**Background**

We sell robotics kits from a catalogue to secondary schools and clubs. Teachers want a six-legged walking robot that carries an elastic band shooter, for supervised pupils of 14 and up. Pupils build it, program it over Wi-Fi, take it apart and build something else. We expect to sell 2,000 kits a year.

**Goals**

- It walks, turns, and aims the shooter at any heading and from level to at least 80 degrees up.
- On command it fires a standard No. 33 elastic band (89 x 3.2 mm flat) at least 3 m.
- A live picture of 640 x 480 pixels, at 10 frames a second or more, follows the aim.
- Legs and shooter go on and come off by hand, without tools. With all of them fitted, the body still offers at least four places for other modules.
- It walks for at least 10 minutes on a charge.

**Constraints**

- The supply is 7.4 V. The battery charges inside the robot from the schools' two-cell balance chargers, whose leads end in a three-pin JST XH header (2.5 mm pitch).
- Standing, it measures at most 400 mm across the feet, to fit our storage trays. It weighs at most 2.2 kg.
- Nothing drops off when it is lifted by the body.
- One hand switch stops all motion. Switching off with a band loaded must not fire it.
- A jammed joint must not overheat the wiring.
- It is used indoors, in dry rooms.
- Parts and assembly should cost no more than 320 euros a kit.

**Design reasoning**

**How many motors, and where**

Motors will dominate both cost and mass, so I count them first. A leg needs a hip that swings it and a knee that lifts it. A third joint would let the toe follow a straight line, but a standard-size servo weighs 67 g. Six more add 0.40 kg to my budget of 1.93 kg, which makes 2.33 kg against the 2.2 kg allowed. I take two per leg and accept that the toes move on arcs and scrub the floor a little.

The shooter must reach any heading. A turning base would need another servo, while the legs can already turn the whole robot. So the shooter gets one servo for elevation and one for release, and the robot has fourteen.

All fourteen joints are one module: the servo sits in a holder, and a U-shaped lever straddles both. This serves the cost aim, because one lever mould and one holder mould each make 28,000 pieces a year.

The hips stand 77 mm from the middle, the knees 57.5 mm further out, and the toes about 37 mm beyond the knees. Over the feet that gives 356 mm. Neighbouring hips are also 77 mm apart. When two legs swing 30 degrees towards each other they lie parallel, and with modules 52 mm wide there are 25 mm between them. My gait needs 18 degrees each way, a step of 2 x 94 x sin 18° = 58 mm.

**What a foot asks of a joint**

At the limit of 2.2 kg, three feet carry 7.2 N each. The shooter sits behind the middle and brings the worst foot to about 8 N. The knee then holds 8 N x 37 mm = 0.30 N m. The hip has to drag a gripping foot: 0.6 x 8 N x 94 mm = 0.45 N m. I choose servos with 1.47 N m at stall and count on a third of that, 0.5 N m, for long periods. The knee passes in the normal stance; the hip has less than a tenth to spare, on a guessed friction of 0.6. At the end of a stride the worst foot takes more, and the hip may go slightly over for a moment. So its heat in steady walking must be measured, and the stride shortened if the servo gets too hot. With the shins spread outwards the arm grows to some 80 mm and the knee needs 0.64 N m, so the software ends that pose after 2 s.

For a stumble I double the foot load to 16 N. At the hip that is 16 N x 94 mm = 1.5 N m of tilting. An arm on the output shaft alone would put it all into the servo's two close-set bearings. The lever's second cheek therefore turns on a pin in the holder's back, about 42 mm from the shaft's bearings, and each end takes some 36 N. The driven cheek has a hub over the full 4 mm of the 25-tooth spline. At stall its teeth bear 1,470 / (2.8 x 25 x 0.28 x 4), about 19 MPa, half of the 40 MPa or so at which ABS yields; their wear under reversing loads is to be tested.

**One clip for everything**

Pupils join modules by hand, so every joint is the same dovetail: a tab 14.4 mm wide and 2.5 mm high that slides into a slot. In all but the body's rim slots a button then clicks into a hole. Screws would need tools, and a plain push fit would rock. Small crush ribs under the tab's head draw two flat seats together. The slot's floor is a leaf spring, which lets the button pass.

The body has twelve flats, 115 mm across, with a slot in each. The slots are open below. A standing leg pushes its tab up against the deck, which is the strong direction. When the robot is lifted, the tab rests on two barbs on the leaf, which a fingernail pushes back. I estimate that they hold 35 N, still to be tested; the heaviest thing that hangs on them, the shooter, weighs about 2.6 N.

**The shooter's post and barrel**

The shooter could stand on the dome, but the dome must come off to reach the servo ports, and its hooks would carry every load. I use the rear body slot and a post of two cubes. With one cube, the level barrel's underside would be at 146 mm and the dome's top is at 150 mm. With two it is at 167 mm. The barrel then swings from 11 degrees below level to upright. Even if all its 0.25 kg sat at mid-barrel, 135 mm from the axis, the aiming servo would hold at most 0.33 N m.

Four blocks between two cubes make the barrel. They stretch the No. 33 band to 2.6 times its length, where it pulls with about 7 N. The camera sits on the barrel's rear cube, so it follows the aim, and its housing also carries the release servo on two more cubes.

**Holding a loaded band**

The band runs from the muzzle cube to the tab of the release lever, and lies behind the tab's head. It slips off when the lever tips some 45 degrees further down. A separate trigger would need new moulds; this uses the module I already have. The cocked band's line passes 15 mm from the lever's axis, so it turns the lever with 7 N x 15 mm = 0.11 N m. I order servos whose unpowered gears hold at least 0.15 N m, so switching off leaves the lever where it is.

The lever is cocked 5 degrees above the barrel's line. The tab's flank lies at 20 degrees and the band pulls about 25 degrees to the safe side, so it stays without friction. With the lever 20 degrees lower the band would turn it less, but pull only 4 degrees to the safe side and need friction of tan 16° = 0.29. Rubber on clean ABS should give more; oil or dust may not, and a band that slips off by itself can hit an eye.

**Power, boards and leads**

Fourteen stalled servos could draw 35 A. The battery feeds a 20 A fuse, then a rocker switch that cuts every drive, then the controller. The port board measures the current and opens the servo rail after 50 ms above 18 A, or 2 s above 8 A. One jammed servo can stay below that, so I specify servos that cut out after 3 s of stall. A chafed lead could draw almost 8 A unnoticed, so each of the 24 servo ports has a resettable fuse under the port board. It holds 1.5 A, lets a stall's 2.5 A pass for 3 s and trips at 3 A, the rating of the servo plugs. At 3 A a core of 0.13 mm² gives off only 1.2 W a metre.

The pack is 7.4 V and 1.3 Ah, in the belly. Its balance socket faces down for the charger. Switch and fuse lie in a recess inside a raised guard, so the floor can't press them.

Raw pictures of 0.6 MB, ten a second, would ask 49 Mbit/s of the camera's serial link, so the camera module compresses them itself. Each leg's two servo leads share a wrap, loop freely past the hip and enter under the dome through one of four gaps. The battery harness stays in the lower shell when the deck is lifted.

**Making 71 mouldings a kit**

A kit has 71 plastic pieces of 14 kinds, or 142,000 a year. Printing them would be slow, and its scatter too coarse for clips with 0.1 mm of play. I injection mould all of them in ABS. Acetal would make a better spring and bearing, but ABS can be solvent cemented, which I need for the pivot pins and for the caps that close the cored cubes.

Moulding asks for even walls, 1.8 to 2.8 mm in most places, and 0.6 degrees of draft on deep faces. The gripping faces of most clips have no draft and are formed by slides. The body's twelve slots would need twelve slides, so there I draft the flanks both ways from the tab's middle and let the mould part through them. The three circuit boards are FR4.

**Assembly and service**

Servo and holder are screwed together. The lever slides over them, drops 4 mm onto the spline and gets its screw, and then the pin is cemented in. A worn module is therefore replaced whole. Switch, fuse, sockets and battery go into the lower shell, the deck is screwed on, and the controller drops into its well. Legs and shooter clip on, leads plug in, the dome clicks down, and the band goes on last.

**Against the brief**

Walking and turning are to be tested. Elevation is met, from 11 degrees below level to 90 up; aiming at any heading depends on the turning. The 3 m shot is to be tested; the band stores about ½ x 7 N x 0.14 m = 0.5 J, and its 0.6 g needs about 0.01 J without drag. The surplus can only hurt an eye, so that test must also find the fewest barrel blocks that reach 3 m. Even their shot can hurt one, so the instructions ask for safety glasses. The picture rate is to be tested, with 15 frames a second planned. The loaded band's two strands cross the view; if they hide the target, the lens must move. Programming over Wi-Fi isn't shown yet: the radio board is drawn with only its pin header, so its Wi-Fi module has still to be chosen and tested.

Fitting by hand is met in layout, with clip forces to be tested. Free places are met with six: five on the rim and one on the dome, where even a cube keeps the barrel from coming down to level. A module beside a leg limits its swing, as the post does to 44 degrees on the rear pair. Ten minutes of walking is to be tested: 1.3 Ah at an estimated 6 A gives 13.

Supply voltage is met by the 7.4 V pack, and the charger plug by a three-pin JST XH housing of 2.5 mm pitch. Span is met at 356 mm of the 400 allowed, and mass at the 1.93 kg budget. Lifting by the body is to be tested. The hand switch is missed: it cuts every drive, but a hand has to reach under the belly for it. Moving legs or a sinking body can pinch that hand, so the switch must move up where it is reached from above, clear of the barrel; its place and longer leads, with a plug so that deck and dome still lift off, have to be worked out. The model below has neither this nor the barrel's new length yet, and both hold up its release. The release gears should hold a loaded band at switch-off as long as it pulls less than 0.15 N m / 15 mm = 10 N; its pull and its grip on the tab are to be tested. Switched off in mid-step, the knees may sink, since about 0.25 N m at the budget mass exceeds what the gears are sure to hold. The switch-off test must include that jolt with a band loaded; if it fires, the release needs a servo that holds more. Jam protection is to be tested, the port fuses included. Dry rooms let me leave out seals.

Cost is not costed: before release, prices for bought parts, circuit boards, mouldings with their moulds, and assembly must be added up against the 320 euros. Two joints a leg, no turning base and one repeated module serve it.

design.py (build123d, millimetres) builds the pieces and their assembly, and ends with product, the parts list, where each made piece names the folder of its shop programs. Its other words: bodies: what moves as one, the first standing still; joins: how the copies of a body hold; joints: a tree, each at 0 in the pose drawn; cables: drawn only; order: each copy with the way it comes from, and how far; show: about six seconds of the product at work; bends: pressed aside as the other moves; in_place: wound, tied or threaded where it sits; yearly: how many are made in a year; spec: the ratings, loads, sizes and flows of such a product; drives: what moves each axis; tools: tool points with their payload; balances: it walks, flies, swims or balances. Part 1 of 3:

FILE: design.py
"""Six-legged clip-together robot with an elastic band turret: twelve leg servos, one to aim and one to release."""
import math

from build123d import *


DRAFT, SHUT_OFF = 0.6, 3  # degrees: on deep faces along a mould's pull; where steel meets steel along it
WALL, SHELL = 2.2, 2.8  # small pieces; body
GAP = 0.2  # between the faces of two clipped pieces; their seats close it
UP, DOWN = (Align.CENTER, Align.CENTER, Align.MIN), (Align.CENTER, Align.CENTER, Align.MAX)

# Clip: a square dovetail tab slides into a slot, and crush ribs under its head draw the two seats together; its button clicks into a hole in the slot's floor.
# What grips has no draft, and is formed by the moulds' slides
TAB, TAB_NECK, TAB_HIGH, TAB_LAND, TAB_BEVEL = 14.4, 11.6, 2.5, 0.9, 0.25
FLANK_ANGLE = 20  # from the face: so flat that a load doesn't wedge the lips apart, nor the band ride up the release tab
CLIP_PLAY, FLANK_PLAY = 0.1, 0.05  # a side; under the head, where the crush ribs take it up
SEAT, RIM_LAND = 16, 0.5  # a flat square round each tab and slot, half the gap high; on the body's rim only its two edges
CRUSH_TIGHT, CRUSH_TIP = 0.05, (0.1, 1)  # into the slot's flank; across and along the crest
BUTTON_D, BUTTON_TOP_D, BUTTON_HIGH, CATCH_D = 5.6, 5.1, 0.5, 5.6  # the button stands 0.4 deep in its hole
TRACK_DEEP, RAMP_FROM, RAMP_TO = 0.5, 3.2, 5  # the button runs in free, and up a ramp to its hole
# Each slot's floor is a leaf spring, cut free by slits under the lips. It lies along the slot, or across it where the piece is cored from the side.
# The button bends it with 4 to 8 N at about 1% strain, and pulls out at 13 to 23 N
LEAF_WIDE, SLIT = TAB_NECK + 2 * CLIP_PLAY, (TAB - TAB_NECK) / 2 - TAB_BEVEL
LEAF_THICK, LEAF_ROOT, LEAF_TIP = 1.6, -6.5, 7.3
CROSS_WIDE, CROSS_THICK, CROSS_TIP, TOOTH_FROM = 9, 1.3, 2.2, 0.8
# On the body's rim the leaf hangs down (9 N, 0.8% strain), and two barbs spring out as a shoulder under the tab: they hold 35 N, and the turret weighs 2.6 N
LATCH_THICK, LATCH_ROOT_Z = 1.8, -4
BARB, BARB_WIDE, BARB_PITCH, BARB_ANGLE, BARB_LAND, BARB_PLAY = 0.75, 2.2, 8.2, 80, 0.5, 0.1

# Standard-size servo. x runs from the output to the lug, z along the output; z = 0 is the lever's middle
SERVO_LONG, SERVO_WIDE, SERVO_NOSE = 40.5, 20, 10.25
SERVO_END = SERVO_LONG - SERVO_NOSE
SERVO_FLOOR, SERVO_TOP, GEAR_HUMP, BEARING_HUMP = -12.5, 16.5, 19.3, 20.9
LUG_UNDER, LUG_THICK, LUG_END, LUG_HOLE_X, LUG_PITCH, POST_D = 8.3, 2.5, 37.5, 34.5, 10, 4
CASE_SCREWS = [(x, y) for x in (-7.8, 27.8) for y in (-7.5, 7.5)]
SPLINE_TEETH, SPLINE_D, SPLINE_ROOT_D, SPLINE_LONG = 25, 5.9, 5.3, 4  # 25T servo spline
OUTPUT_D, OUTPUT_FOOT, OUTPUT_THREAD, CASE_THREAD_TOP = 8, 14.8, 8, 6.8
GROMMET_Z, GROMMET_OUT = -9.2, 4

# Lever
LEVER_WIDE, LEVER_SPAN, LEVER_THICK, LEVER_WEB, LEVER_BACK, LEVER_TIP = 20, 50, 2.6, 2.8, 19.3, 8.5
CHEEK_IN, CHEEK_OUT = LEVER_SPAN / 2 - LEVER_THICK, LEVER_SPAN / 2
WINDOW_X, WINDOW_LONG, WINDOW_WIDE = -9.5, 5.8, 10.5
RING_D, RING_HIGH = 10.4, 1.8
HORN_HEAD_D, HORN_HEAD_HIGH = 7, 1.2  # the spline's core pin draws outward through the cheek, so the head is wider than the spline
HORN_SEAT = CHEEK_OUT + RING_HIGH - HORN_HEAD_HIGH
SPLINE_TOP = HORN_SEAT - 0.2  # the spline ends short, so that the screw's head clamps the hub on the shaft's shoulder
HUB_D, HUB_Z = 13, SPLINE_TOP - SPLINE_LONG  # the hub takes the whole spline: 19 MPa on its teeth at stall
SWELL, SWELL_WIDE, SWELL_FROM = 1.5, 11, 8.5  # the web is this much thicker inside, from the tab to the driven cheek: 29 MPa at stall

# Pivot pin: the idle cheek turns on it, under its head, and it is cemented into the holder's back
PIVOT_HEAD_D, PIVOT_HEAD_HIGH, PIVOT_HEAD_SUNK = 9, 0.9, 0.8
PIVOT_D, PIVOT_PLAY, PIVOT_END_PLAY = 7, 0.2, 0.1
PIVOT_SEAT_D, PIVOT_SEAT_LONG, PIVOT_BORE_D = 6, 4.1, 3
CEMENT = 0.05  # play across a solvent-cemented seat

# Servo holder. The room under its back lets the lever lift over the spline without being sprung
HOLDER_BACK, HOLDER_FLOOR, HOLDER_END, SLOT_Z = SPLINE_LONG + 0.1 - CHEEK_IN, 2, 38, -2.5

# Body: z = 0 at the seam between lower shell and deck, x to the front
RIM, RIM_SLOTS, RIM_CORNER = 57.5, 12, 14  # across the flats from the middle
RING_DEEP, BOWL_DEEP, BOWL_FLOOR_R = 18, 28, 42
DECK_BAND, DECK_HIGH, DECK_TOP, SEAM_BEVEL = 4.5, 9.5, 54.3, 0.4
BODY_SCREW_R, BODY_JOINT_Z, BODY_HEAD_Z = 43, -4.5, -7.5
BODY_SCREWS = [(BODY_SCREW_R, 0), (0, BODY_SCREW_R), (-BODY_SCREW_R, 0), (0, -BODY_SCREW_R)]
RIB, DECK_RIBS, INNER_RING_R = 2.2, 24, 45
WELL_FLOOR_Z, WELL_PLAY, COLLAR_HIGH = -4.4, 0.3, 3
BATTERY, BATTERY_X, BAY_PLAY = (35, 70, 15), -4.5, 1  # play a side, for the pack's scatter
PAD, PAD_CORNER, PAD_FREE = (26, 46), 3, 4.5
RECESS_X, RECESS, RECESS_DEEP, GUARD_HIGH = 25, (17.4, 58), 3, 2.5  # switch and fuse lie in a recess of the belly, inside a guard
GATE_PAD_AT = (RECESS_X - RECESS[0] / 2 - WALL, 0)  # on the guard
SWITCH_AT, FUSE_AT, CHARGE_AT = (RECESS_X, -17.2), (RECESS_X, 17.2), (-32, -12)
SWITCH_CUT, FUSE_CUT = (13, 19.3), (9.2, 19.2)  # rocker switch 19 x 13; mini fuse holder
CHARGE_BACK, CHARGE_NOSE, CHARGE_LONG, CHARGE_PITCH = (5.7, 9.8, 1), (4.1, 8.2), 7.5, 2.5  # JST XHP-3
CHARGE_RIB = (0.8, 1)  # its two keying ribs, beside the outer contacts
CHARGE_WELL, CHARGE_LEDGE, CHARGE_PLAY = (11, 13), 1.6, 0.3  # the well has room for the charger's pin header
KEEPER_WALL, KEEPER_GAP = 1.5, 7.3  # the balance lead rises through the gap
POWER_BODY, POWER_NOSE, POWER_PLUG_HIGH, POWER_SOCKET_HIGH, POWER_CUP = (5.2, 10.2), (3.9, 8.9, 5.5), 10.7, 6.9, 4  # XT30
POWER_SEAT, POWER_SEAT_Z, POWER_SEAT_HIGH = (8.2, 13.4), 2.1, 8.5  # above the well's floor
BATTERY_PLUG_AT = (34.5, 2, -13)
BAY_Z, RECESS_Z = SHELL - BOWL_DEEP, RECESS_DEEP - BOWL_DEEP
BATTERY_Z, CHARGE_Z = WELL_FLOOR_Z - SHELL - BATTERY[2], CHARGE_LONG + 0.3 - BOWL_DEEP

# Dome: z = 0 on the deck. Tiers of twelve facets (across the flats from the middle, height), then a round cap
DOME_TIERS = [(52, 0), (51.2, 15), (47, 28), (40, 39.3), (26.7, 54)]
DOME_INSIDE = [(49.4, 0), (47.8, 14.4), (43.8, 26.7), (37.2, 37.4), (28.8, 46.4), (20.6, 50.6)]
DOME_CAP_R, DOME_CAP_SLOPE, DOME_HIGH, FACET_CORNER = 22.5, 27, 54, 8
HEM, HEM_LOW, HEM_HIGH, HEM_STEP_Y = 53.3, 8, 13, 20
INDENT_ANGLES, INDENT_WIDE, INDENT_HIGH = (46, 134, 226, 314), 39, 6
HOOK_R, HOOK_THICK, HOOK_LONG, HOOK_BARB, HOOK_PLAY = 51.2, 1.7, 9, 0.7, 0.1
HOOKS = [(0, 9), (90, 7)]  # angle and width of each pair: the narrow holes at the sides refuse a dome that is turned
PRY_NOTCH = (11, 1)

# Foot: x outward from the holder's end, y up from the knee axis
FOOT_LONG, FOOT_THICK, FOOT_WIDE, FOOT_DEEP = 76.5, 5, 27, 12
TOE_WIDE, TOE_IN, TOE_OUT, TOE_ROUND, FOOT_PARTING = 10.6, -7.2, 2.8, 4.5, 0.6
PANEL_DEEP, PANEL_RIM = 1.3, 4.2

# Cube and barrel block
CUBE, CUBE_WALL, CAP_THICK, SPIGOT_HIGH = 21, 1.8, 1.6, 1.3
BLOCK_LONG, BLOCKS, COLLAR_LONG = 57.6, 4, 18
BAR_WIDE, BAR_HIGH, PAD_WIDE, PAD_HIGH, PLATE_WIDE, PLATE_UNDER, PLATE_TOP = 16.4, 18, 20.8, 15, 18.6, 9.4, 11.6

# Camera: z = 0 at the root of its tab, x to the front
CAMERA_REAR, CAMERA_FRONT, CAMERA_WIDE, CAMERA_HEAD_REAR = -22, 23, 32, 3.2
CAMERA_UNDER, CAMERA_SEAM, CAMERA_SHOULDER, LENS_Z, CAMERA_WALL = 2, 17.5, 30, 29, 1.8
CHIN_WIDE, CHIN_TIP, CHIN_DEEP, LENS_D = 15, 8, 6, 9
RISER_X = -11
CAMERA_SCREWS = [(-14.5, -9.5), (-14.5, 9.5)]
CAMERA_BOARD_X, CAMERA_BOARD_WIDE, CAMERA_BOARD_FOOT = 9, 26, 5
CAMERA_HEAD_Z, CAMERA_PLUG_Z, SEAM_GROOVE = 15.2, 14, 1.4
RIBBON_CORES, RIBBON_D, CORE_D, POWER_WIRE_D = 6, 1.1, 1.2, 3  # the battery rail's wire is AWG 16 in silicone

# Controller: z = 0 under its tray, x to the front
CASE_LONG, CASE_WIDE, CASE_HIGH, CASE_SEAM, CASE_WALL = 53, 56, 30, 13, 1.8
CASE_SCREWS_AT = [(x, y) for x in (-19.5, 19.5) for y in (-21, 21)]
PCB, PORT_BOARD_Z, RADIO_BOARD_Z = 1.6, 20, 7.2
PORT_BOARD, RADIO_BOARD = (47, 50), (30, 49)
PITCH, HEADER_BASE, PLUG_HIGH, STACK_SOCKET_HIGH = 2.54, 2.5, 14, 8.5  # 0.1 inch pin header
SERVO_HEADERS, SERVO_PORTS, ANALOGUE_PORTS = [(0, 10.5), (0, 19.5)], 12, 8
ANALOGUE_AT, I2C_AT, CAMERA_PORT_AT = (5.6, -19.5), (-10.8, -19.5), (-19.5, -4)
STACK_AT, POWER_AT, POWER_PITCH, LAMP_AT = (-11.5, -7), (19.5, 0), 5, (-14.3, -13)
PINHOLE_AT, FIELD_AT, FIELD, FIELD_DEEP = (17, 3), (-17.7, -4.6), (12, 19), 0.5
SPEAKER_AT, SPEAKER_D, SPEAKER_HIGH, SPEAKER_PADS = (2, -4.5), 15, 3, [(-20, -14.2), (-17.46, -14.2)]
PORT_FUSE, PORT_FUSES_AT = (3.2, 4.5, 1), [(x, y) for y in (-12.3, -6.9, -1.5, 3.9) for x in range(-6, 15, 4)]  # under the port board, one for each servo port

# Skeleton
HEADING = -30  # where the front points
ELEVATION, COCKED = 38, -5  # the barrel above the level; the release lever below the barrel's line: it is cocked above it, where the band stays without friction
HIP_R = RIM + GAP + LEVER_BACK
THIGH = HOLDER_END + GAP + LEVER_BACK
HIP_Z = FOOT_LONG - SLOT_Z
SEAM_Z = HIP_Z + TAB / 2 + CLIP_PLAY  # the hips' tabs bear on the deck
CUBE_PITCH = CUBE + GAP
POST_X = -(RIM + GAP + CUBE / 2)
AIM_Z = HIP_Z + CUBE_PITCH + CUBE / 2 + GAP + LEVER_BACK
MUZZLE_X = CUBE_PITCH + BLOCKS * (BLOCK_LONG + GAP)
BAND_THICK, BAND_WIDE = 0.7, 2  # stretched to 2.6 times its length, it pulls with 7 N
BAND_ROLL = 1.2  # one strand rides on the muzzle cube's side tab


def lean(height, angle=DRAFT):
    """How far a drafted wall leans over that height."""
    return height * math.tan(math.radians(angle))


def flank(x):
    """The height of the tab's flank at x from its middle."""
    return TAB_HIGH - TAB_LAND - lean(TAB / 2 - x, FLANK_ANGLE)


def dovetail(play=0.0, lift=0.0, sink=0.0, root=0.6):
    """The clip's section: a neck that flares to a bevelled head. A slot has play at its sides and floor and lift under the head, and its floor may be sunk."""
    neck, head, top = TAB_NECK / 2 + play, TAB / 2 + play, TAB_HIGH + play + sink
    half = [(neck, -root), (neck, flank(neck) - lift), (head, flank(head) - lift), (head, top - TAB_BEVEL), (head - TAB_BEVEL, top)]
    return [*half, *[(-x, z) for x, z in half[::-1]]]


def rail(stations, root=0.6):
    """A dovetail along y through (y,) or (y, play, lift, sink) stations, its head toward +z."""
    return Solid.make_loft([Wire.make_polygon([(x, y, z) for x, z in dovetail(*section, root=root)]) for y, *section in stations], ruled=True)


def seat(x=(-SEAT / 2, SEAT / 2), y=(-SEAT / 2, SEAT / 2)):
    """What a clip's face at z = 0 bears on."""
    return Solid.make_box(x[1] - x[0], y[1] - y[0], 0.4 + GAP / 2, Plane((x[0], y[0], -0.4)))


def button():
    slope = (BUTTON_D - BUTTON_TOP_D) / 2 / BUTTON_HIGH
    return Solid.make_cone(BUTTON_D / 2 + 0.2 * slope, BUTTON_TOP_D / 2, BUTTON_HIGH + 0.2, Plane.XY.offset(TAB_HIGH - 0.2))


def crush_ribs(turns=(0, 180)):
    """A short rib in the middle of each flank, ramped both ways."""
    middle, high = (TAB + TAB_NECK) / 4, FLANK_PLAY + CRUSH_TIGHT
    root = Wire.make_rect(CRUSH_TIP[0] + 4 * high, CRUSH_TIP[1] + 16 * high, Plane.XY.offset(high))
    rib = Solid.make_loft([root, Wire.make_rect(*CRUSH_TIP, Plane.XY.offset(-high))])
    return [rib.moved(Rot(0, 0, turn) * Pos(middle, 0, flank(middle)) * Rot(0, -FLANK_ANGLE, 0)) for turn in turns]


def tab():
    """The male clip on z = 0; its round corners lead it in, either way round."""
    with BuildPart() as clip:
        for plane, mode in ((Plane.XZ, Mode.ADD), (Plane.YZ, Mode.INTERSECT)):
            with BuildSketch(plane):
                Polygon(*dovetail(), align=None)
            extrude(amount=TAB, both=True, mode=mode)
        with BuildSketch():
            RectangleRounded(TAB + 0.1, TAB + 0.1, 1.2)
        extrude(amount=TAB_HIGH + 1, both=True, mode=Mode.INTERSECT)
        add([button(), *crush_ribs(range(0, 360, 90)), seat()])
    return clip.part


def slot_through(stations):
    """What the female clip takes out of a face at z = 0 that looks toward +z. It runs along y through (y, floor sunk, walls drafted) stations."""
    cut = rail([(y, CLIP_PLAY + draft, FLANK_PLAY + draft, sink) for y, sink, draft in stations], root=2)
    return cut.moved(Location((0, 0, GAP), (0, 180, 0)))


STOP, FLOOR_DEEP = -TAB / 2 - CLIP_PLAY, TAB_HIGH + CLIP_PLAY - GAP
SUNK_FLOOR = FLOOR_DEEP + TRACK_DEEP
CROSS_BACK = SUNK_FLOOR + CROSS_THICK


def slot(start, end):
    return slot_through([(start, 0, 0), (end, 0, 0)])


def track(end):
    """The button's way in from a mouth at y = end, and the ramp at which it bends the leaf."""
    with BuildPart() as way_in:
        with BuildSketch(Plane.YZ):
            Polygon((RAMP_FROM, -FLOOR_DEEP), (RAMP_TO, -SUNK_FLOOR), (end, -SUNK_FLOOR), (end, -FLOOR_DEEP), align=None)
        extrude(amount=LEAF_WIDE / 2, both=True)
    return way_in.part


def blind_slot(end):
    """A slot with one mouth, and a stop for the tab."""
    return slot(STOP, end) + track(end)


def slits(start, end, tip, wide=LEAF_WIDE, deep=LEAF_THICK):
    """What cuts a leaf free in a slot's floor, from y = start to its tip."""
    with BuildPart() as cut:
        with BuildSketch(Plane.XY.offset(-FLOOR_DEEP)):
            with Locations((0, start)):
                Rectangle(wide + 2 * SLIT, end - start, align=(Align.CENTER, Align.MIN))
                Rectangle(wide, tip - start, align=(Align.CENTER, Align.MIN), mode=Mode.SUBTRACT)
        extrude(amount=-deep)
    return cut.part


def catch_hole(deep):
    """The hole in a slot's floor that the button clicks into."""
    return Solid.make_cylinder(CATCH_D / 2, deep + 0.5, Plane.XY.offset(-FLOOR_DEEP - deep))


def free_leaf(place, wide=LEAF_WIDE):
    """The slits and the hole of a leaf that is cored from behind."""
    return [slits(LEAF_ROOT, LEAF_TIP + SLIT, LEAF_TIP, wide).moved(place), catch_hole(LEAF_THICK).moved(place)]


def cross_slot(start, end, side):
    """A slot whose leaf lies across it, with its tip toward that side of x. The button's hole lies between two ramped teeth."""
    with BuildPart() as cut:
        with BuildSketch(Plane.XY.offset(-FLOOR_DEEP)):
            with Locations((0, start)):
                Rectangle(LEAF_WIDE, end - start, align=(Align.CENTER, Align.MIN))
        extrude(amount=-TRACK_DEEP)
        with BuildSketch(Plane.YZ.offset(side * TOOTH_FROM)):
            Polygon((-CROSS_WIDE / 2, -SUNK_FLOOR), (CROSS_WIDE / 2, -SUNK_FLOOR), (RAMP_FROM, -FLOOR_DEEP), (-RAMP_FROM, -FLOOR_DEEP), align=None)
        extrude(amount=CROSS_TIP - TOOTH_FROM, dir=(side, 0, 0), mode=Mode.SUBTRACT)
        add([slot(start, end), catch_hole(TRACK_DEEP)])
        add(slits(-LEAF_WIDE / 2, CROSS_TIP + SLIT, CROSS_TIP, CROSS_WIDE, CROSS_BACK - FLOOR_DEEP), rotation=(0, 0, -90 * side))
    return cut.part


def facing(origin, out, along):
    """The place of a clip on a face: out of the face, and along its slot or its pull."""
    return Plane(origin, x_dir=Vector(along).cross(Vector(out)), z_dir=out).location


def spline_outline(play=0.0):
    step = 180 / SPLINE_TEETH
    return [Vector((SPLINE_ROOT_D if k % 2 else SPLINE_D) / 2 + play, 0).rotate(Axis.Z, k * step) for k in range(2 * SPLINE_TEETH)]


def twelve_sides(flats, corner=RIM_CORNER):
    """The body's outline, with a flat to the front."""
    with BuildSketch() as outline:
        RegularPolygon(flats, RIM_SLOTS, major_radius=False, rotation=180 / RIM_SLOTS)
        fillet(outline.vertices(), corner)
    return outline.sketch


def lever_openings(side):
    """The window of one cheek; in the driven cheek the spline and the room for the screw's head, in the idle one the bearing and the room for the pin's head."""
    with BuildPart() as openings:
        with BuildSketch(Plane.XY.offset(side * CHEEK_IN)):
            with Locations((WINDOW_X, 0)):
                RectangleRounded(WINDOW_LONG, WINDOW_WIDE, 1)
        extrude(amount=side * (LEVER_THICK + RING_HIGH))
        if side > 0:
            with BuildSketch(Plane.XY.offset(HUB_Z)):
                Polygon(*spline_outline(0.02), align=None)
            extrude(amount=HORN_SEAT - HUB_Z)
            with BuildSketch(Plane.XY.offset(HORN_SEAT)):
                Circle(HORN_HEAD_D / 2 + 0.15)
            extrude(amount=HORN_HEAD_HIGH)
        else:
            with Locations(Plane.YX.offset(CHEEK_OUT)):
                CounterBoreHole((PIVOT_D + PIVOT_PLAY) / 2, (PIVOT_HEAD_D + 2 * PIVOT_PLAY) / 2, PIVOT_HEAD_SUNK, LEVER_THICK, mode=Mode.ADD)
    return openings.part


def make_lever():
    """U-shaped lever: a hub in one cheek sits on the servo's spline, the other turns on the pivot pin, and the web has a tab."""
    with BuildPart() as lever:
        with BuildSketch(Plane.XZ) as strap:
            with Locations((-LEVER_BACK, 0)):
                Rectangle(LEVER_BACK + LEVER_TIP, LEVER_SPAN, align=(Align.MIN, Align.CENTER))
            with Locations((-LEVER_BACK + LEVER_WEB, 0)):
                Rectangle(LEVER_SPAN, 2 * CHEEK_IN, align=(Align.MIN, Align.CENTER), mode=Mode.SUBTRACT)
            outer, inner = strap.vertices().group_by(Axis.X)[:2]
            fillet(outer, 4)
            fillet(strap.vertices().filter_by(lambda v: abs(v.X - inner[0].X) < 0.01), 1.6)
        extrude(amount=LEVER_WIDE / 2, both=True, taper=DRAFT)
        fillet(lever.edges().filter_by(lambda e: abs(e.center().Y) > LEVER_WIDE / 2 - 0.01 and e.center().X > LEVER_TIP - 0.5), 3)
        fillet(lever.edges().filter_by(lambda e: abs(e.center().Y) > LEVER_WIDE / 2 - 0.01 and e.length > 2.5), 0.7)
        with Locations((0, 0, CHEEK_OUT - 0.2)):
            Cone(RING_D / 2, RING_D / 2 - 0.9, RING_HIGH + 0.2, align=UP)
        with Locations((0, 0, HUB_Z)):
            Cone(OUTPUT_D / 2, HUB_D / 2, CHEEK_IN + 0.2 - HUB_Z, align=UP)
        web = LEVER_WEB - LEVER_BACK
        for z, high in ((SWELL_FROM - 5, 0.1), (SWELL_FROM, SWELL + 0.3), (CHEEK_IN + 0.3, SWELL + 0.3)):
            with BuildSketch(Plane.XY.offset(z)):
                half = [(web - 0.3, LEVER_WIDE / 2 - 0.7), (web - 0.3 + high - lean(SWELL_WIDE / 2), SWELL_WIDE / 2)]
                Polygon((web - 1, half[0][1]), *half, (web - 0.3 + high, 0), *[(x, -y) for x, y in half[::-1]], (web - 1, -half[0][1]), align=None)
        loft(ruled=True)
        add(tab().moved(facing((-LEVER_BACK, 0, 0), (-1, 0, 0), (0, 1, 0))))
        add([lever_openings(1), lever_openings(-1)], mode=Mode.SUBTRACT)
    return lever.part


PIVOT_NECK_Z = PIVOT_HEAD_SUNK - PIVOT_END_PLAY - CHEEK_OUT


def pivot_bore():
    """The pin is cored from its hidden end."""
    with BuildPart() as bore:
        with BuildSketch(Plane.XY.offset(HOLDER_BACK + PIVOT_SEAT_LONG)):
            Circle(PIVOT_BORE_D / 2)
        extrude(amount=PIVOT_NECK_Z + PIVOT_HEAD_HIGH - HOLDER_BACK - PIVOT_SEAT_LONG, taper=DRAFT)
    return bore.part


def make_pivot_pin():
    """Idle pivot with a plain head: its shoulder stands on the holder's back and sets the cheek's end play."""
    head, journal, stem, top = PIVOT_HEAD_D / 2, PIVOT_D / 2, PIVOT_SEAT_D / 2, HOLDER_BACK + PIVOT_SEAT_LONG
    with BuildPart() as pin:
        with BuildSketch(Plane.XZ) as half:
            face = PIVOT_NECK_Z - PIVOT_HEAD_HIGH
            Polygon((0, face), (head, face), (head, PIVOT_NECK_Z), (journal, PIVOT_NECK_Z), (journal, -CHEEK_IN), (journal - lean(HOLDER_BACK + CHEEK_IN), HOLDER_BACK),
                    (stem, HOLDER_BACK), (stem, top - 1.2), (stem - 0.2, top), (0, top), align=None)
            fillet(half.vertices().group_by(Axis.X)[-1].sort_by(Axis.Y)[0], 0.4)
        revolve(axis=Axis.Z)
        add(pivot_bore(), mode=Mode.SUBTRACT)
    return pin.part


HOLDER_CLIP = facing((HOLDER_END, 0, SLOT_Z), (1, 0, 0), (0, 1, 0))


def holder_room():
    """The inside of the holder's tray, with the pivot pin's closed boss and its ribs."""
    with BuildPart() as room:
        with BuildSketch(Plane.XY.offset(SERVO_FLOOR)):
            with Locations((SERVO_END - (SERVO_LONG - WALL) / 2, 0)):
                Rectangle(SERVO_LONG - WALL, SERVO_WIDE - 2 * WALL)
            with Locations(*CASE_SCREWS):
                RectangleRounded(6.2, 6.2, 2.4, mode=Mode.SUBTRACT)
        extrude(amount=HOLDER_BACK + HOLDER_FLOOR - SERVO_FLOOR, taper=1)
        floor = Plane.XY.offset(HOLDER_BACK + HOLDER_FLOOR)
        with BuildSketch(floor):
            Circle(PIVOT_SEAT_D / 2 + 1.9)
            Rectangle(1.4, SERVO_WIDE)
            Rectangle(SERVO_NOSE, 1.4, align=(Align.MAX, Align.CENTER))
        extrude(amount=SERVO_FLOOR - 0.3 - HOLDER_BACK - HOLDER_FLOOR, taper=1, mode=Mode.SUBTRACT)
    return room.part


def holder_pocket():
    """The oblong pocket in the holder's back, which runs on behind the slot's floor."""
    inner, floor = SERVO_END + 1.7, HOLDER_END - CROSS_BACK + lean(SLOT_Z + TAB / 2 - HOLDER_BACK)
    with BuildPart() as pocket:
        for outer, deep in ((HOLDER_END - 1.8, 6), (floor, LUG_UNDER - WALL - HOLDER_BACK)):
            with BuildSketch(Plane.XY.offset(HOLDER_BACK)):
                with Locations((inner, 0)):
                    RectangleRounded(outer - inner, SERVO_WIDE - 3.2, 0.8, align=(Align.MIN, Align.CENTER))
            extrude(amount=deep, taper=DRAFT)
    return pocket.part


def make_holder():
    """L-shaped holder: its tray closes the servo from below, its end carries the lug and a slot."""
    with BuildPart() as holder:
        with BuildSketch(Plane.XY.offset(SERVO_FLOOR)):
            with Locations((-SERVO_NOSE, 0)):
                RectangleRounded(SERVO_NOSE + HOLDER_END, SERVO_WIDE, 1.2, align=(Align.MIN, Align.CENTER))
        extrude(amount=HOLDER_BACK - SERVO_FLOOR, taper=DRAFT)
        fillet(holder.faces().sort_by(Axis.Z)[0].edges(), 0.7)
        with BuildSketch(Plane.XY.offset(SERVO_FLOOR)) as end:
            with Locations((HOLDER_END, 0)):
                Rectangle(HOLDER_END - SERVO_END - 0.1, SERVO_WIDE, align=(Align.MAX, Align.CENTER))
            fillet(end.vertices().group_by(Axis.X)[-1], 1.2)
        extrude(amount=LUG_UNDER - SERVO_FLOOR, taper=DRAFT)
        with BuildSketch(Plane.XY.offset(LUG_UNDER)):  # hollow posts stand in the lug's holes
            with Locations((LUG_HOLE_X, -LUG_PITCH / 2), (LUG_HOLE_X, LUG_PITCH / 2)):
                Circle(POST_D / 2)
        extrude(amount=LUG_THICK, taper=1)
        with Locations((LUG_HOLE_X, -LUG_PITCH / 2, LUG_UNDER + LUG_THICK), (LUG_HOLE_X, LUG_PITCH / 2, LUG_UNDER + LUG_THICK)):
            Hole(0.8, LUG_THICK + 0.4)
        add([holder_room(), holder_pocket()], mode=Mode.SUBTRACT)
        with BuildSketch(Plane.XY.offset(HOLDER_BACK)):  # the screws' heads lie in notches
            with Locations(*[(x - (x < 0), y + math.copysign(1.5, y)) for x, y in CASE_SCREWS]):
                RectangleRounded(4.8, 7.8, 2.3)
            with Locations(*[(x - 0.6, y + math.copysign(1.5, y)) for x, y in CASE_SCREWS if x < 0]):
                RectangleRounded(6, 7.8, 2.3)
        extrude(amount=HOLDER_FLOOR, mode=Mode.SUBTRACT)
        with BuildSketch(Plane.XY.offset(HOLDER_BACK)):  # blind seat of the pivot pin
            Circle((PIVOT_SEAT_D + CEMENT) / 2)
        extrude(amount=PIVOT_SEAT_LONG + 0.4, mode=Mode.SUBTRACT)
        with BuildSketch(Plane.XY.offset(HOLDER_BACK)):
            with Locations(*CASE_SCREWS):
                Circle(1.25)
        extrude(amount=SERVO_FLOOR - HOLDER_BACK, taper=1, mode=Mode.SUBTRACT)
        add(seat().moved(HOLDER_CLIP))
        add(cross_slot(-SERVO_WIDE, SERVO_WIDE, 1).moved(HOLDER_CLIP), mode=Mode.SUBTRACT)
    return holder.part


def foot_section(y, inner, outer, wide, round_in, round_out):
    """The foot across its length: widest at the mould's parting."""
    with BuildSketch(Plane.XZ.offset(-y)) as section:
        half = [(inner, wide / 2 - lean(FOOT_PARTING - inner, 3)), (FOOT_PARTING, wide / 2), (outer, wide / 2 - lean(outer - FOOT_PARTING, 3))]
        Polygon(*[(x, -z) for x, z in half], *half[::-1], align=None)
        fillet(section.vertices().group_by(Axis.X)[0], round_in)
        fillet(section.vertices().group_by(Axis.X)[-1], round_out)
    return section.sketch


SHOULDER_Y, TOE_Y = -SERVO_WIDE / 2 - 0.05, -FOOT_LONG + TOE_ROUND


def foot_half_width(y):
    return (FOOT_WIDE + (TOE_WIDE - FOOT_WIDE) * max((y - SHOULDER_Y) / (TOE_Y - SHOULDER_Y), 0)) / 2


def foot_comb():
    """Three pockets core the foot's tab from above."""
    with BuildPart() as comb:
        with BuildSketch(Plane.XZ.offset(-SERVO_WIDE / 2)):
            with Locations((0.45, 0)), GridLocations(0, 3.55, 1, 3):
                RectangleRounded(3.3, 2.5, 0.5)
        extrude(amount=20, taper=DRAFT)
    return comb.part


def foot_pockets():
    """Pockets between ribs on the inner side."""
    deep = FOOT_DEEP + 2
    with BuildPart() as pockets:
        for upper, lower, floor in ((-12, -24, 1.1), (-26, -37, 0.7), (-39, -50, 0.3), (-52, -61, 0), (-63, -71.5, -0.2)):
            with BuildSketch(Plane((floor - deep, 0, 0), x_dir=(0, 0, 1), z_dir=(-1, 0, 0))) as pocket:
                half = [(foot_half_width(y) - 2.9, y) for y in (lower, upper)]
                Polygon(*half, *[(-z, y) for z, y in half[::-1]], align=None)
                fillet(pocket.vertices(), 1.4)
            extrude(amount=-deep, taper=DRAFT)
    return pockets.part


FOOT_CLIP = facing((0, 0, 0), (-1, 0, 0), (0, 1, 0))


def make_foot():
    """Tapered foot: a sunk panel outside, ribbed inside, and a shoulder that the holder stands on."""
    top = SERVO_WIDE / 2
    with BuildPart() as foot:
        rows = [(SHOULDER_Y, -FOOT_DEEP, FOOT_THICK, FOOT_WIDE, 2.8, 2.8), (TOE_Y, TOE_IN, TOE_OUT, TOE_WIDE, 3, 2),
                (TOE_Y - 2, TOE_IN + 0.6, TOE_OUT - 0.4, TOE_WIDE - 1.3, 3, 1.6), (TOE_Y - 3.6, TOE_IN + 1.8, TOE_OUT - 1.1, TOE_WIDE - 3.8, 2.6, 0.9),
                (-FOOT_LONG, TOE_IN + 3.4, TOE_OUT - 1.8, TOE_WIDE - 6.8, 1.5, 0.3)]
        loft([foot_section(*row) for row in rows], ruled=True)
        with BuildSketch(Plane.XY):
            Polygon((0, SHOULDER_Y), (0, SHOULDER_Y + 1), (-FOOT_DEEP - 1, SHOULDER_Y + 1), (-FOOT_DEEP - 1, SHOULDER_Y - lean(FOOT_DEEP + 1, 1)), align=None)
        extrude(amount=FOOT_WIDE, both=True, mode=Mode.SUBTRACT)
        rows = [(SHOULDER_Y, 0, FOOT_THICK, FOOT_WIDE, 0.4, 2.8), (top - 1.2, lean(19), FOOT_THICK, FOOT_WIDE, 0.4, 2.8), (top, lean(20.2), FOOT_THICK - 1, FOOT_WIDE - 2, 0.4, 2)]
        loft([foot_section(*row) for row in rows], ruled=True)
        add([part.moved(FOOT_CLIP) for part in (rail([(SHOULDER_Y - 1,), (top,)]), button(), *crush_ribs(), seat(y=(SHOULDER_Y - 1, SEAT / 2)))])
        add(foot_comb(), mode=Mode.SUBTRACT)
        slope = math.degrees(math.atan2(FOOT_THICK - TOE_OUT, SHOULDER_Y - TOE_Y))
        with BuildSketch(Plane((FOOT_THICK + 0.7, SHOULDER_Y, 0), x_dir=(0, 0, -1), z_dir=(1, 0, 0)).rotated((0, 0, -slope * 0.75))) as panel:
            half = [(foot_half_width(y) - PANEL_RIM + more, y - SHOULDER_Y) for y, more in ((top - 3.2, 0), (SHOULDER_Y, 0), (TOE_Y + 12, 1))]
            Polygon(*half[::-1], *[(-z, y) for z, y in half], align=None)
            fillet(panel.vertices(), 1.6)
        extrude(amount=-PANEL_DEEP - 0.7, taper=20, mode=Mode.SUBTRACT)
        add(foot_pockets(), mode=Mode.SUBTRACT)
    return foot.part


CUBE_SLOTS = [facing((CUBE / 2, 0, 0), (1, 0, 0), (0, -1, 0)), facing((0, 0, CUBE / 2), (0, 0, 1), (0, -1, 0))]
CUBE_END_SLOT = facing((0, CUBE / 2, 0), (0, 1, 0), (-1, 0, 0))
CUBE_SEAM, CUBE_INSIDE = CAP_THICK - CUBE / 2, CUBE / 2 - FLOOR_DEEP - LEAF_THICK
CUBE_GATE, GATE_POCKET = (0, CUBE / 2 - 1.4, CUBE / 2), (3, 0.5)  # the gate's scar lies in a pocket, below the next piece


def cube_form():
    """The block that the cube and its cap make together."""
    with BuildPart() as form:
        with BuildSketch(Plane.XZ):
            RectangleRounded(CUBE, CUBE, 2.2)
        extrude(amount=CUBE / 2, both=True, taper=DRAFT)
        fillet(form.edges().filter_by(lambda e: abs(e.center().Y) > CUBE / 2 - 0.01), 1.2)
    return form.part


def cube_slots(end=CUBE):
    """The two slots whose mouths are in the cap."""
    return [blind_slot(end).moved(place) for place in CUBE_SLOTS]


def cube_room():
    """The inside, cored from the cap's side, with the slits round the three leaves and the hole in the far one."""
    with BuildPart() as room:
        with BuildSketch(Plane.XZ.offset(-CUBE_INSIDE)) as end:
            side = CUBE_INSIDE + CUBE / 2 - CUBE_WALL - lean(CUBE_INSIDE - CUBE_SEAM)
            with Locations((CUBE_INSIDE, CUBE_INSIDE)):
                Rectangle(side, side, align=(Align.MAX, Align.MAX))
            fillet(end.vertices().filter_by(lambda v: min(v.X, v.Y) < 0), 0.4)
        extrude(amount=CUBE_INSIDE - CUBE_SEAM, taper=-DRAFT)
        add([slits(LEAF_ROOT, -CUBE_SEAM, LEAF_TIP).moved(place) for place in CUBE_SLOTS])
        add(free_leaf(CUBE_END_SLOT, 2 * (CUBE_INSIDE - SLIT)))
    return room.part


def make_cube():
    """Junction cube: slots on three faces and tabs on two; its cap has the third tab."""
    with BuildPart() as cube:
        add(cube_form())
        split(bisect_by=Plane.XZ.offset(-CUBE_SEAM), keep=Keep.BOTTOM)
        for out in ((-1, 0, 0), (0, 0, -1)):
            add(tab().moved(facing(Vector(out) * CUBE / 2, out, (0, 1, 0))))
        add([seat().moved(place) for place in (*CUBE_SLOTS, CUBE_END_SLOT)])
        add([*cube_slots(), blind_slot(CUBE).moved(CUBE_END_SLOT)], mode=Mode.SUBTRACT)
        add([cube_room(), *[catch_hole(LEAF_THICK).moved(place) for place in CUBE_SLOTS]], mode=Mode.SUBTRACT)
        with Locations(Vector(CUBE_GATE) - Vector(0, 0, GATE_POCKET[1])):
            Cone(GATE_POCKET[0] / 2 - 0.3, GATE_POCKET[0] / 2, 2 * GATE_POCKET[1], align=UP, mode=Mode.SUBTRACT)
    return cube.part


def cap_room():
    """The inside of the cap's spigot and of its tab."""
    with BuildPart() as room:
        for at, side, deep in ((-0.6, CUBE - 8.2, SPIGOT_HIGH), (0, TAB_NECK - 2 * CUBE_WALL, SPIGOT_HIGH + CAP_THICK + TAB_HIGH - CUBE_WALL)):
            with BuildSketch(Plane.XZ.offset(-CUBE_SEAM - SPIGOT_HIGH)):
                with Locations((at, at)):
                    RectangleRounded(side, side, 1.5)
            extrude(amount=deep, taper=1)
    return room.part


def make_cube_cap():
    """It closes the side from which the cube is cored; its spigot is cemented to the walls and props the post between two slots"""
    wall, wing, floor = CUBE_WALL - CUBE / 2, LEAF_WIDE / 2 + SLIT, CUBE / 2 - SUNK_FLOOR + CEMENT / 2
    with BuildPart() as cap:
        add(cube_form())
        split(bisect_by=Plane.XZ.offset(-CUBE_SEAM), keep=Keep.TOP)
        add(tab().moved(facing((0, -CUBE / 2, 0), (0, -1, 0), (-1, 0, 0))))
        add(cube_slots(), mode=Mode.SUBTRACT)
        with BuildSketch(Plane.XZ.offset(-CUBE_SEAM)) as spigot:
            half = [(CUBE_INSIDE, wall), (CUBE_INSIDE, -wing), (floor, -wing), (floor, wing)]
            Polygon((wall, wall), *half, (wing, wing), *[(z, x) for x, z in half[::-1]], align=None)
            offset(amount=-CEMENT / 2, kind=Kind.INTERSECTION)
            chamfer(spigot.vertices().group_by(Axis.Y)[0] + spigot.vertices().group_by(Axis.X)[0].sort_by(Axis.Y)[-1:], 0.4)
        extrude(amount=-SPIGOT_HIGH)
        add(cap_room(), mode=Mode.SUBTRACT)
    return cap.part


BLOCK_SLOT = facing((BLOCK_LONG, 0, 0), (1, 0, 0), (0, -1, 0))


def block_room():
    """Two pockets core the block from below."""
    with BuildPart() as room:
        with BuildSketch(Plane.XY.offset(-PLATE_TOP)):
            for start, end in ((1.8, (BLOCK_LONG - WALL) / 2), ((BLOCK_LONG + WALL) / 2, BLOCK_LONG - CROSS_BACK + lean(PLATE_TOP + TAB / 2))):
                with Locations((start, 0)):
                    RectangleRounded(end - start, BAR_WIDE - 2 * WALL, 0.4, align=(Align.MIN, Align.CENTER))
        extrude(amount=PLATE_TOP + BAR_HIGH / 2 - WALL, taper=DRAFT)
    return room.part


def make_block():
    """Barrel block: a bar with a collar in the middle and half a collar at each end, a tab behind and a slot in front."""
    collars = [(0, COLLAR_LONG / 2), ((BLOCK_LONG - COLLAR_LONG) / 2, COLLAR_LONG), (BLOCK_LONG - COLLAR_LONG / 2, COLLAR_LONG / 2)]
    left = (Align.MIN, Align.CENTER)
    with BuildPart() as block:
        with BuildSketch(Plane.XZ):
            Rectangle(BLOCK_LONG, BAR_HIGH, align=left)
            for start, long in collars:
                with Locations((start, 0)):
                    Rectangle(long, 2 * PLATE_UNDER + 1, align=left)
        extrude(amount=BAR_WIDE / 2, both=True, taper=DRAFT)
        for start, long in collars:
            with BuildSketch(Plane.XZ):
                with Locations((start, 0)):
                    Rectangle(long, PAD_HIGH, align=left)
            extrude(amount=PAD_WIDE / 2, both=True, taper=DRAFT)
            for side in (1, -1):
                with BuildSketch(Plane.XZ) as plate:
                    with Locations((start, side * (PLATE_TOP + PLATE_UNDER) / 2)):
                        Rectangle(long, PLATE_TOP - PLATE_UNDER, align=left)
                    chamfer(plate.vertices().filter_by(lambda v: abs(v.Y) > PLATE_TOP - 0.01 and 1 < v.X < BLOCK_LONG - 1), 1.2)
                extrude(amount=PLATE_WIDE / 2, both=True, taper=DRAFT)
        for wide in (PAD_WIDE, PLATE_WIDE):
            fillet(block.edges().filter_by(Axis.X).filter_by(lambda e: math.isclose(abs(e.center().Y), wide / 2, abs_tol=0.01)), 0.6)
        with BuildSketch(Plane.XZ.offset(BAR_WIDE / 2)):  # the pad stops short of the slot's mouth
            with Locations((BLOCK_LONG, 0)):
                Rectangle(2 * TAB_HIGH + 1, PAD_HIGH + 1)
        extrude(amount=PAD_WIDE, mode=Mode.SUBTRACT)
        add(tab().moved(facing((0, 0, 0), (-1, 0, 0), (0, 1, 0))))
        add(seat().moved(BLOCK_SLOT))
        add([cross_slot(STOP, PAD_WIDE, -1).moved(BLOCK_SLOT), block_room()], mode=Mode.SUBTRACT)
    return block.part


def layers(rows, corner=RIM_CORNER):
    """A twelve-sided solid through (across the flats from the middle, height) rows."""
    return Solid.make_loft([twelve_sides(flats, corner).wire().moved(Pos(0, 0, z)) for flats, z in rows], ruled=True)


RIM_CLIPS = [Rot(0, 0, k * 360 / RIM_SLOTS) * facing((RIM, 0, HIP_Z - SEAM_Z), (1, 0, 0), (0, 0, 1)) for k in range(RIM_SLOTS)]
RING_PARTING = HIP_Z - SEAM_Z
LATCH_BACK, BARB_CREST = RIM - SUNK_FLOOR - LATCH_THICK, RIM + GAP - TAB_HIGH + BARB
BARB_Z = RING_PARTING - TAB / 2 - BARB_PLAY - lean(BARB - TAB_BEVEL, 90 - BARB_ANGLE)
SLOT_BACK = LATCH_BACK - 0.3


def shell_room():
    """The inside of the lower shell: the wall steps in behind each slot."""
    with BuildPart() as room:
        with BuildSketch() as ring:
            add(twelve_sides(RIM - SHELL - 0.1))
            with PolarLocations(SLOT_BACK, RIM_SLOTS):
                RectangleRounded(8, TAB + 2 * WALL + 1.4, 1.5, align=(Align.MIN, Align.CENTER), mode=Mode.SUBTRACT)
        extrude(amount=1.6 - RING_DEEP, taper=DRAFT)
        add(layers([(SLOT_BACK - 0.8, 1.6 - RING_DEEP), (BOWL_FLOOR_R - 0.2, BAY_Z)]))
    return room.part


def screw_wells():
    """The wells through which the body's screws go in."""
    with BuildPart() as wells:
        with BuildSketch(Plane.XY.offset(-BOWL_DEEP)):
            with Locations(*BODY_SCREWS):
                Circle(3.4)
        extrude(amount=BOWL_DEEP + BODY_HEAD_Z, taper=DRAFT)
    return wells.part


def inner_ring(root, high):
    with BuildPart() as ring:
        with Locations(root):
            Cone(INNER_RING_R + SHELL, INNER_RING_R + SHELL - lean(high, 1), high, align=UP)
            Cone(INNER_RING_R, INNER_RING_R + lean(high, 1), high, align=UP, mode=Mode.SUBTRACT)
    return ring.part


def shell_ribs():
    """An inner ring through the screws' towers, and ribs from it that back the slots' lips."""
    floor, high = Plane.XY.offset(BAY_Z - 0.5), BODY_JOINT_Z + 1 - BAY_Z + 0.5
    with BuildPart() as ribs:
        add(inner_ring(floor, high))
        with BuildSketch(floor):
            with PolarLocations(INNER_RING_R, RIM_SLOTS), GridLocations(0, TAB + RIB + 2.4, 1, 2):
                Rectangle(RIM - INNER_RING_R, RIB, align=(Align.MIN, Align.CENTER))
        extrude(amount=high, taper=DRAFT)
        with BuildSketch(floor):
            with PolarLocations(BODY_SCREW_R, len(BODY_SCREWS)):
                tower = Circle(5.2)
                Rectangle(INNER_RING_R + 1 - BODY_SCREW_R, 2 * tower.radius, align=(Align.MIN, Align.CENTER))
        extrude(amount=high, taper=DRAFT)
        with BuildSketch(floor):  # the groove between ring and bowl has a flat floor, so that the core has no knife edge
            Circle(RIM)
            Circle(INNER_RING_R + 1, mode=Mode.SUBTRACT)
        extrude(amount=-RING_DEEP - 1.2 - floor.origin.Z)
    return ribs.part


def rim_slot():
    """Its flanks are drafted both ways from the tab's middle, its sunk floor both ways from the barbs."""
    barb = BARB_Z - RING_PARTING
    return slot_through([(y, TRACK_DEEP + lean(abs(y - barb) - abs(y)), lean(abs(y))) for y in (TAB / 2 - RING_DEEP - 0.5, barb, 0, TAB / 2 + 1)])


def latch_relief():
    """The room round the front slot's leaf, open through the bowl."""
    with BuildPart() as relief:
        with BuildSketch(Plane.XY.offset(LATCH_ROOT_Z)):
            with Locations((LATCH_BACK - SLIT, 0)):
                Rectangle(LATCH_THICK + SLIT, TAB + 2 * CLIP_PLAY, align=(Align.MIN, Align.CENTER))
        extrude(amount=-RING_DEEP - 3, taper=-SHUT_OFF)
    return relief.part


def latch_half_width(z):
    return TAB / 2 + CLIP_PLAY - SLIT - lean(LATCH_ROOT_Z - z, SHUT_OFF)


def latch():
    """The front slot's leaf, with a barb on each side of the button's way."""
    floor = RIM - SUNK_FLOOR
    with BuildPart() as leaf:
        for z in (LATCH_ROOT_Z, -RING_DEEP):
            with BuildSketch(Plane.XY.offset(z)):
                with Locations((LATCH_BACK + lean(LATCH_ROOT_Z - z), 0)):
                    Rectangle(LATCH_THICK + 0.3, 2 * latch_half_width(z), align=(Align.MIN, Align.CENTER))
        loft()
        add(rim_slot().moved(RIM_CLIPS[0]), mode=Mode.SUBTRACT)
        for y in (-BARB_PITCH / 2, BARB_PITCH / 2):
            with BuildSketch(Plane.XZ.offset(y)):
                Polygon((floor - 0.3, BARB_Z + lean(BARB_CREST - floor + 0.3, 90 - BARB_ANGLE)), (floor - 0.3, 0.2 - RING_DEEP), (floor, 0.2 - RING_DEEP),
                        (BARB_CREST, BARB_Z - BARB_LAND), (BARB_CREST, BARB_Z), align=None)
            extrude(amount=BARB_WIDE / 2, both=True)
    return leaf.part


def belly_openings():
    """The recess for switch and fuse, and the well for the charging socket."""
    with BuildPart() as openings:
        with BuildSketch(Plane.XY.offset(RECESS_Z)):
            with Locations((RECESS_X, 0)):
                RectangleRounded(*RECESS, 2)
        extrude(amount=-RECESS_DEEP - GUARD_HIGH, taper=-1)
        with BuildSketch(Plane.XY.offset(CHARGE_Z - CHARGE_BACK[2] - CHARGE_LEDGE)):
            with Locations(CHARGE_AT):
                RectangleRounded(*CHARGE_WELL, 1.5)
        extrude(amount=-CHARGE_LONG, taper=-1)
    return openings.part


def bay_fittings():
    """All that stands on the floor of the bay: the whole harness lies in the lower shell, so the deck lifts off freely."""
    recess_back, seat_top = Plane.XY.offset(RECESS_Z + SHELL), WELL_FLOOR_Z + POWER_SEAT_HIGH
    with BuildPart() as fittings:
        with BuildSketch(recess_back):  # two posts hold the power socket up through the deck, and its wires leave between them
            with Locations(POWER_AT):
                RectangleRounded(*[side + 2 * lean(seat_top - RECESS_Z - SHELL) for side in POWER_SEAT], 0.8)
        extrude(amount=seat_top - RECESS_Z - SHELL, taper=DRAFT)
        with BuildSketch(recess_back):
            with Locations(POWER_AT):
                Rectangle(POWER_WIRE_D + 0.1, 2 * POWER_SEAT[1])
        extrude(amount=BOWL_DEEP, taper=-DRAFT, mode=Mode.SUBTRACT)
        with BuildSketch(Plane.XY.offset(WELL_FLOOR_Z + POWER_SEAT_Z)):
            with Locations(POWER_AT):
                Rectangle(POWER_BODY[0] + GAP, POWER_BODY[1] + GAP)
        extrude(amount=POWER_SEAT_HIGH, taper=-DRAFT, mode=Mode.SUBTRACT)
        x, y, z = BATTERY_PLUG_AT
        with BuildSketch(Plane.XY.offset(BAY_Z)):  # cradle of the battery's plug
            with Locations((x, y - POWER_PLUG_HIGH / 3)):
                Rectangle(POWER_BODY[0] + 2 * WALL, SHELL)
        extrude(amount=z - BAY_Z, taper=DRAFT)
        with BuildSketch(Plane.XY.offset(z - POWER_BODY[1] / 2)):
            with Locations((x, y)):
                Rectangle(POWER_BODY[0] + GAP, 2 * POWER_PLUG_HIGH)
        extrude(amount=POWER_BODY[1], taper=-DRAFT, mode=Mode.SUBTRACT)
        with BuildSketch(Plane.XY.offset(BAY_Z)):  # ribs hem the battery in, and leave free the corners where its leads come out
            beside = (BATTERY[0] + RIB) / 2 + BAY_PLAY
            with Locations((BATTERY_X - beside, 0)):
                RectangleRounded(RIB, 56, 0.5)
            with Locations((BATTERY_X + beside, 0)), GridLocations(0, 36, 1, 2):
                RectangleRounded(RIB, 14, 0.5)
            with Locations((BATTERY_X - 6, 0)), GridLocations(0, BATTERY[1] + RIB + 2 * BAY_PLAY, 1, 2):
                RectangleRounded(9, RIB, 0.5)
        extrude(amount=BATTERY[2] - 1, taper=DRAFT)
        for at, (wide, long), top in (((RECESS_X, 0), RECESS, RECESS_Z + SHELL), (CHARGE_AT, CHARGE_WELL, CHARGE_Z)):  # backs of the belly's recesses
            with BuildSketch(Plane.XY.offset(BAY_Z)):
                with Locations(at):
                    RectangleRounded(wide + 2 * WALL, long + 2 * WALL, 4)
            extrude(amount=top - BAY_Z, taper=1)
        with Locations((*CHARGE_AT, CHARGE_Z)):  # the charging socket drops in from inside, and the ledge under its flange takes the charger's pull
            Box(*[side + CHARGE_PLAY for side in CHARGE_BACK[:2]], CHARGE_BACK[2], align=DOWN, mode=Mode.SUBTRACT)
            with Locations((-CHARGE_RIB[0] / 2, 0)):  # the ledge is open on the side of the keying ribs
                Box(CHARGE_NOSE[0] + CHARGE_RIB[0] + CHARGE_PLAY, CHARGE_NOSE[1] + CHARGE_PLAY, CHARGE_BACK[2] + CHARGE_LEDGE, align=DOWN, mode=Mode.SUBTRACT)
    return fittings.part

def make_lower_shell():
    """Ring with twelve slots, open below, and the bay for battery, switch, fuse and charging socket."""
    with BuildPart() as shell:
        add(layers([(BOWL_FLOOR_R, -BOWL_DEEP), (RIM - TAB_HIGH - 1, -RING_DEEP)]))
        add(layers([(RIM - lean(RING_DEEP + RING_PARTING), -RING_DEEP), (RIM, RING_PARTING), (RIM - lean(-RING_PARTING), 0)]))
        with BuildSketch(Plane.XY.offset(RECESS_Z + 1)):  # the guard
            with Locations((RECESS_X, 0)):
                RectangleRounded(RECESS[0] + 2 * WALL - 0.4, RECESS[1] + 2 * WALL - 0.4, 4)
        extrude(amount=-RECESS_DEEP - GUARD_HIGH - 1, taper=1)
        with Locations((*GATE_PAD_AT, -BOWL_DEEP)):
            Cone(WALL - 0.4, WALL - 0.2, GUARD_HIGH, align=DOWN)
        add(shell_room(), mode=Mode.SUBTRACT)
        add(shell_ribs() & layers([(BOWL_FLOOR_R, 1 - BOWL_DEEP), (RIM - TAB_HIGH - 1, 1 - RING_DEEP), (RIM - 1.5, 2 - RING_DEEP), (RIM - 1.5, 0)]))
        add(bay_fittings())
        add([screw_wells(), belly_openings()], mode=Mode.SUBTRACT)
        with Locations(*[(x, y, BODY_JOINT_Z + 1) for x, y in BODY_SCREWS]):
            CounterBoreHole(1.65, 3.15, 1, 5)
        with BuildSketch(Plane.XY.offset(RECESS_Z)):
            for at, cut in ((SWITCH_AT, SWITCH_CUT), (FUSE_AT, FUSE_CUT)):
                with Locations(at):
                    Rectangle(*cut)
        extrude(amount=SHELL, mode=Mode.SUBTRACT)
        lands = [seat((x, x + RIM_LAND), (-SEAT / 2, SEAM_Z - HIP_Z)) for x in (-SEAT / 2, SEAT / 2 - RIM_LAND)]
        add([land.moved(place) for place in RIM_CLIPS for land in lands])
        add([rim_slot().moved(place) for place in RIM_CLIPS], mode=Mode.SUBTRACT)
        with PolarLocations(0, RIM_SLOTS):
            add(latch_relief(), mode=Mode.SUBTRACT)
            add(latch())
    return shell.part


WELL = (CASE_LONG + 2 * WELL_PLAY, CASE_WIDE + 2 * WELL_PLAY)
CASE_CORNER, POWER_WINDOW = 4, [side + 1.2 for side in POWER_SEAT]


def deck_room():
    return layers([(RIM - TAB_HIGH - 0.6, 0), (RIM - TAB_HIGH - 0.7, DECK_BAND), (DECK_TOP - 1.6, DECK_HIGH - SHELL)])


def deck_openings():
    """The controller's well with a hole for the power socket, and four holes for the dome's hooks."""
    with BuildPart() as openings:
        high = DECK_HIGH + COLLAR_HIGH - WELL_FLOOR_Z
        with BuildSketch(Plane.XY.offset(DECK_HIGH + COLLAR_HIGH)):
            RectangleRounded(WELL[0] + 2 * lean(high), WELL[1] + 2 * lean(high), CASE_CORNER + WELL_PLAY)
        extrude(amount=-high, taper=DRAFT)
        with BuildSketch(Plane.XY.offset(WELL_FLOOR_Z)):
            with Locations(POWER_AT):
                RectangleRounded(*POWER_WINDOW, 1)
        extrude(amount=-SHELL, taper=DRAFT)
        with BuildSketch(Plane.XY.offset(DECK_HIGH - SHELL)):
            for angle, wide in HOOKS:
                with PolarLocations(HOOK_R + HOOK_PLAY, 2, angle):
                    Rectangle(2 * HOOK_THICK, wide + 2 * HOOK_PLAY, align=(Align.MAX, Align.CENTER))
        extrude(amount=SHELL, taper=-DRAFT)
    return openings.part


def make_deck():
    """Upper body: it closes the slots from above, and has a well for the controller and catches for the dome."""
    with BuildPart() as deck:
        add(layers([(RIM - SEAM_BEVEL, 0), (RIM, SEAM_BEVEL), (RIM - lean(DECK_BAND), DECK_BAND), (DECK_TOP, DECK_HIGH)]))
        add(deck_room(), mode=Mode.SUBTRACT)
        with BuildSketch(Plane.XY.offset(DECK_HIGH - 1)) as well:
            RectangleRounded(WELL[0] + 2 * SHELL, WELL[1] + 2 * SHELL, CASE_CORNER + SHELL)
        extrude(well.sketch, amount=WELL_FLOOR_Z - SHELL - DECK_HIGH + 1, taper=DRAFT)
        extrude(well.sketch, amount=COLLAR_HIGH + 1, taper=3)
        with BuildSketch(Plane.XY.offset(DECK_HIGH - SHELL)):  # the hooks catch under these ribs
            for angle, wide in HOOKS:
                with PolarLocations(HOOK_R + HOOK_PLAY, 2, angle):
                    Rectangle(1.4, wide, align=(Align.MIN, Align.CENTER))
                    Rectangle(3.8, RIB, align=(Align.MIN, Align.CENTER))
        extrude(amount=SHELL - HOOK_LONG, taper=DRAFT)
        with BuildSketch(Plane.XY.offset(DECK_HIGH - 1)):  # ribs from the well to the rim, and a ring over the shell's
            for quarter in range(4):
                with PolarLocations(CASE_LONG / 2, DECK_RIBS // 4 - 1, 90 * quarter + 360 / DECK_RIBS, 90 - 360 / DECK_RIBS):
                    Rectangle(RIM - CASE_LONG / 2, RIB, align=(Align.MIN, Align.CENTER))
        ribs = extrude(amount=1 - DECK_HIGH, taper=DRAFT, mode=Mode.PRIVATE)
        add(ribs & layers([(RIM - 1.5, -1), (RIM - 1.5, DECK_BAND), (DECK_TOP - 1, DECK_HIGH - 0.5)]))
        add(inner_ring(Plane.YX.offset(1 - DECK_HIGH), DECK_HIGH - BODY_JOINT_Z - 2 - GAP))
        with BuildSketch(Plane.XY.offset(DECK_HIGH - SHELL)):  # screw bosses
            with Locations(*BODY_SCREWS):
                Circle(3.15)
        extrude(amount=BODY_JOINT_Z - DECK_HIGH + SHELL, taper=DRAFT)
        with BuildSketch(Plane.XY.offset(BODY_JOINT_Z)):
            with Locations(*BODY_SCREWS):
                Circle(1.2)
        extrude(amount=DECK_HIGH - SHELL - BODY_JOINT_Z, taper=DRAFT, mode=Mode.SUBTRACT)
        with BuildSketch(Plane.XY.offset(CHARGE_Z + GAP)):  # a keeper stands on the charging socket's flange, and takes the charger's push
            with Locations((CHARGE_AT[0] - CHARGE_BACK[0] / 2, CHARGE_AT[1])):
                Rectangle(CHARGE_BACK[0] + KEEPER_WALL / 2, KEEPER_GAP + 2 * KEEPER_WALL, align=(Align.MIN, Align.CENTER))
                Rectangle(CHARGE_BACK[0] - KEEPER_WALL / 2, KEEPER_GAP, align=(Align.MIN, Align.CENTER), mode=Mode.SUBTRACT)
        extrude(amount=DECK_HIGH - 1 - CHARGE_Z - GAP, taper=-DRAFT)
        add(deck_openings(), mode=Mode.SUBTRACT)
    return deck.part


DOME_CLIP, DOME_LEAF = facing((0, 0, DOME_HIGH), (0, 0, 1), (1, 0, 0)), 32  # the leaf is held at both ends


def dome_slot(end):
    """Open at both ends."""
    return (slot(-end, end) + track(end) + Rot(0, 0, 180) * track(end)).moved(DOME_CLIP)


def dome_room():
    """All that the dome's core forms: the inside, the slits beside the slot's leaf and the indents for the leads."""
    with BuildPart() as room:
        add(layers(DOME_INSIDE, FACET_CORNER))
        with BuildSketch(Plane.XY.offset(DOME_HIGH)):  # the wall steps down under the slot
            Rectangle(2 * DOME_CAP_R + 24, TAB + 2 * WALL + 1)
        extrude(amount=-FLOOR_DEEP - LEAF_THICK, taper=5, mode=Mode.SUBTRACT)
        add(slits(-DOME_LEAF / 2, DOME_LEAF / 2, DOME_LEAF / 2).moved(DOME_CLIP))
        for angle in INDENT_ANGLES:
            with BuildSketch(Plane.YZ.rotated((0, 0, angle)).offset(HEM - 12)):
                Trapezoid(INDENT_WIDE, INDENT_HIGH, 55, align=(Align.CENTER, Align.MIN))
            extrude(amount=14)
    return room.part


def pry_notches():
    """Under the hem at front and rear, for a fingernail."""
    with BuildPart() as notches:
        with BuildSketch():
            with PolarLocations(HOOK_R, 2):
                Rectangle(HEM - HOOK_R + 1, PRY_NOTCH[0], align=(Align.MIN, Align.CENTER))
        extrude(amount=PRY_NOTCH[1])
    return notches.part
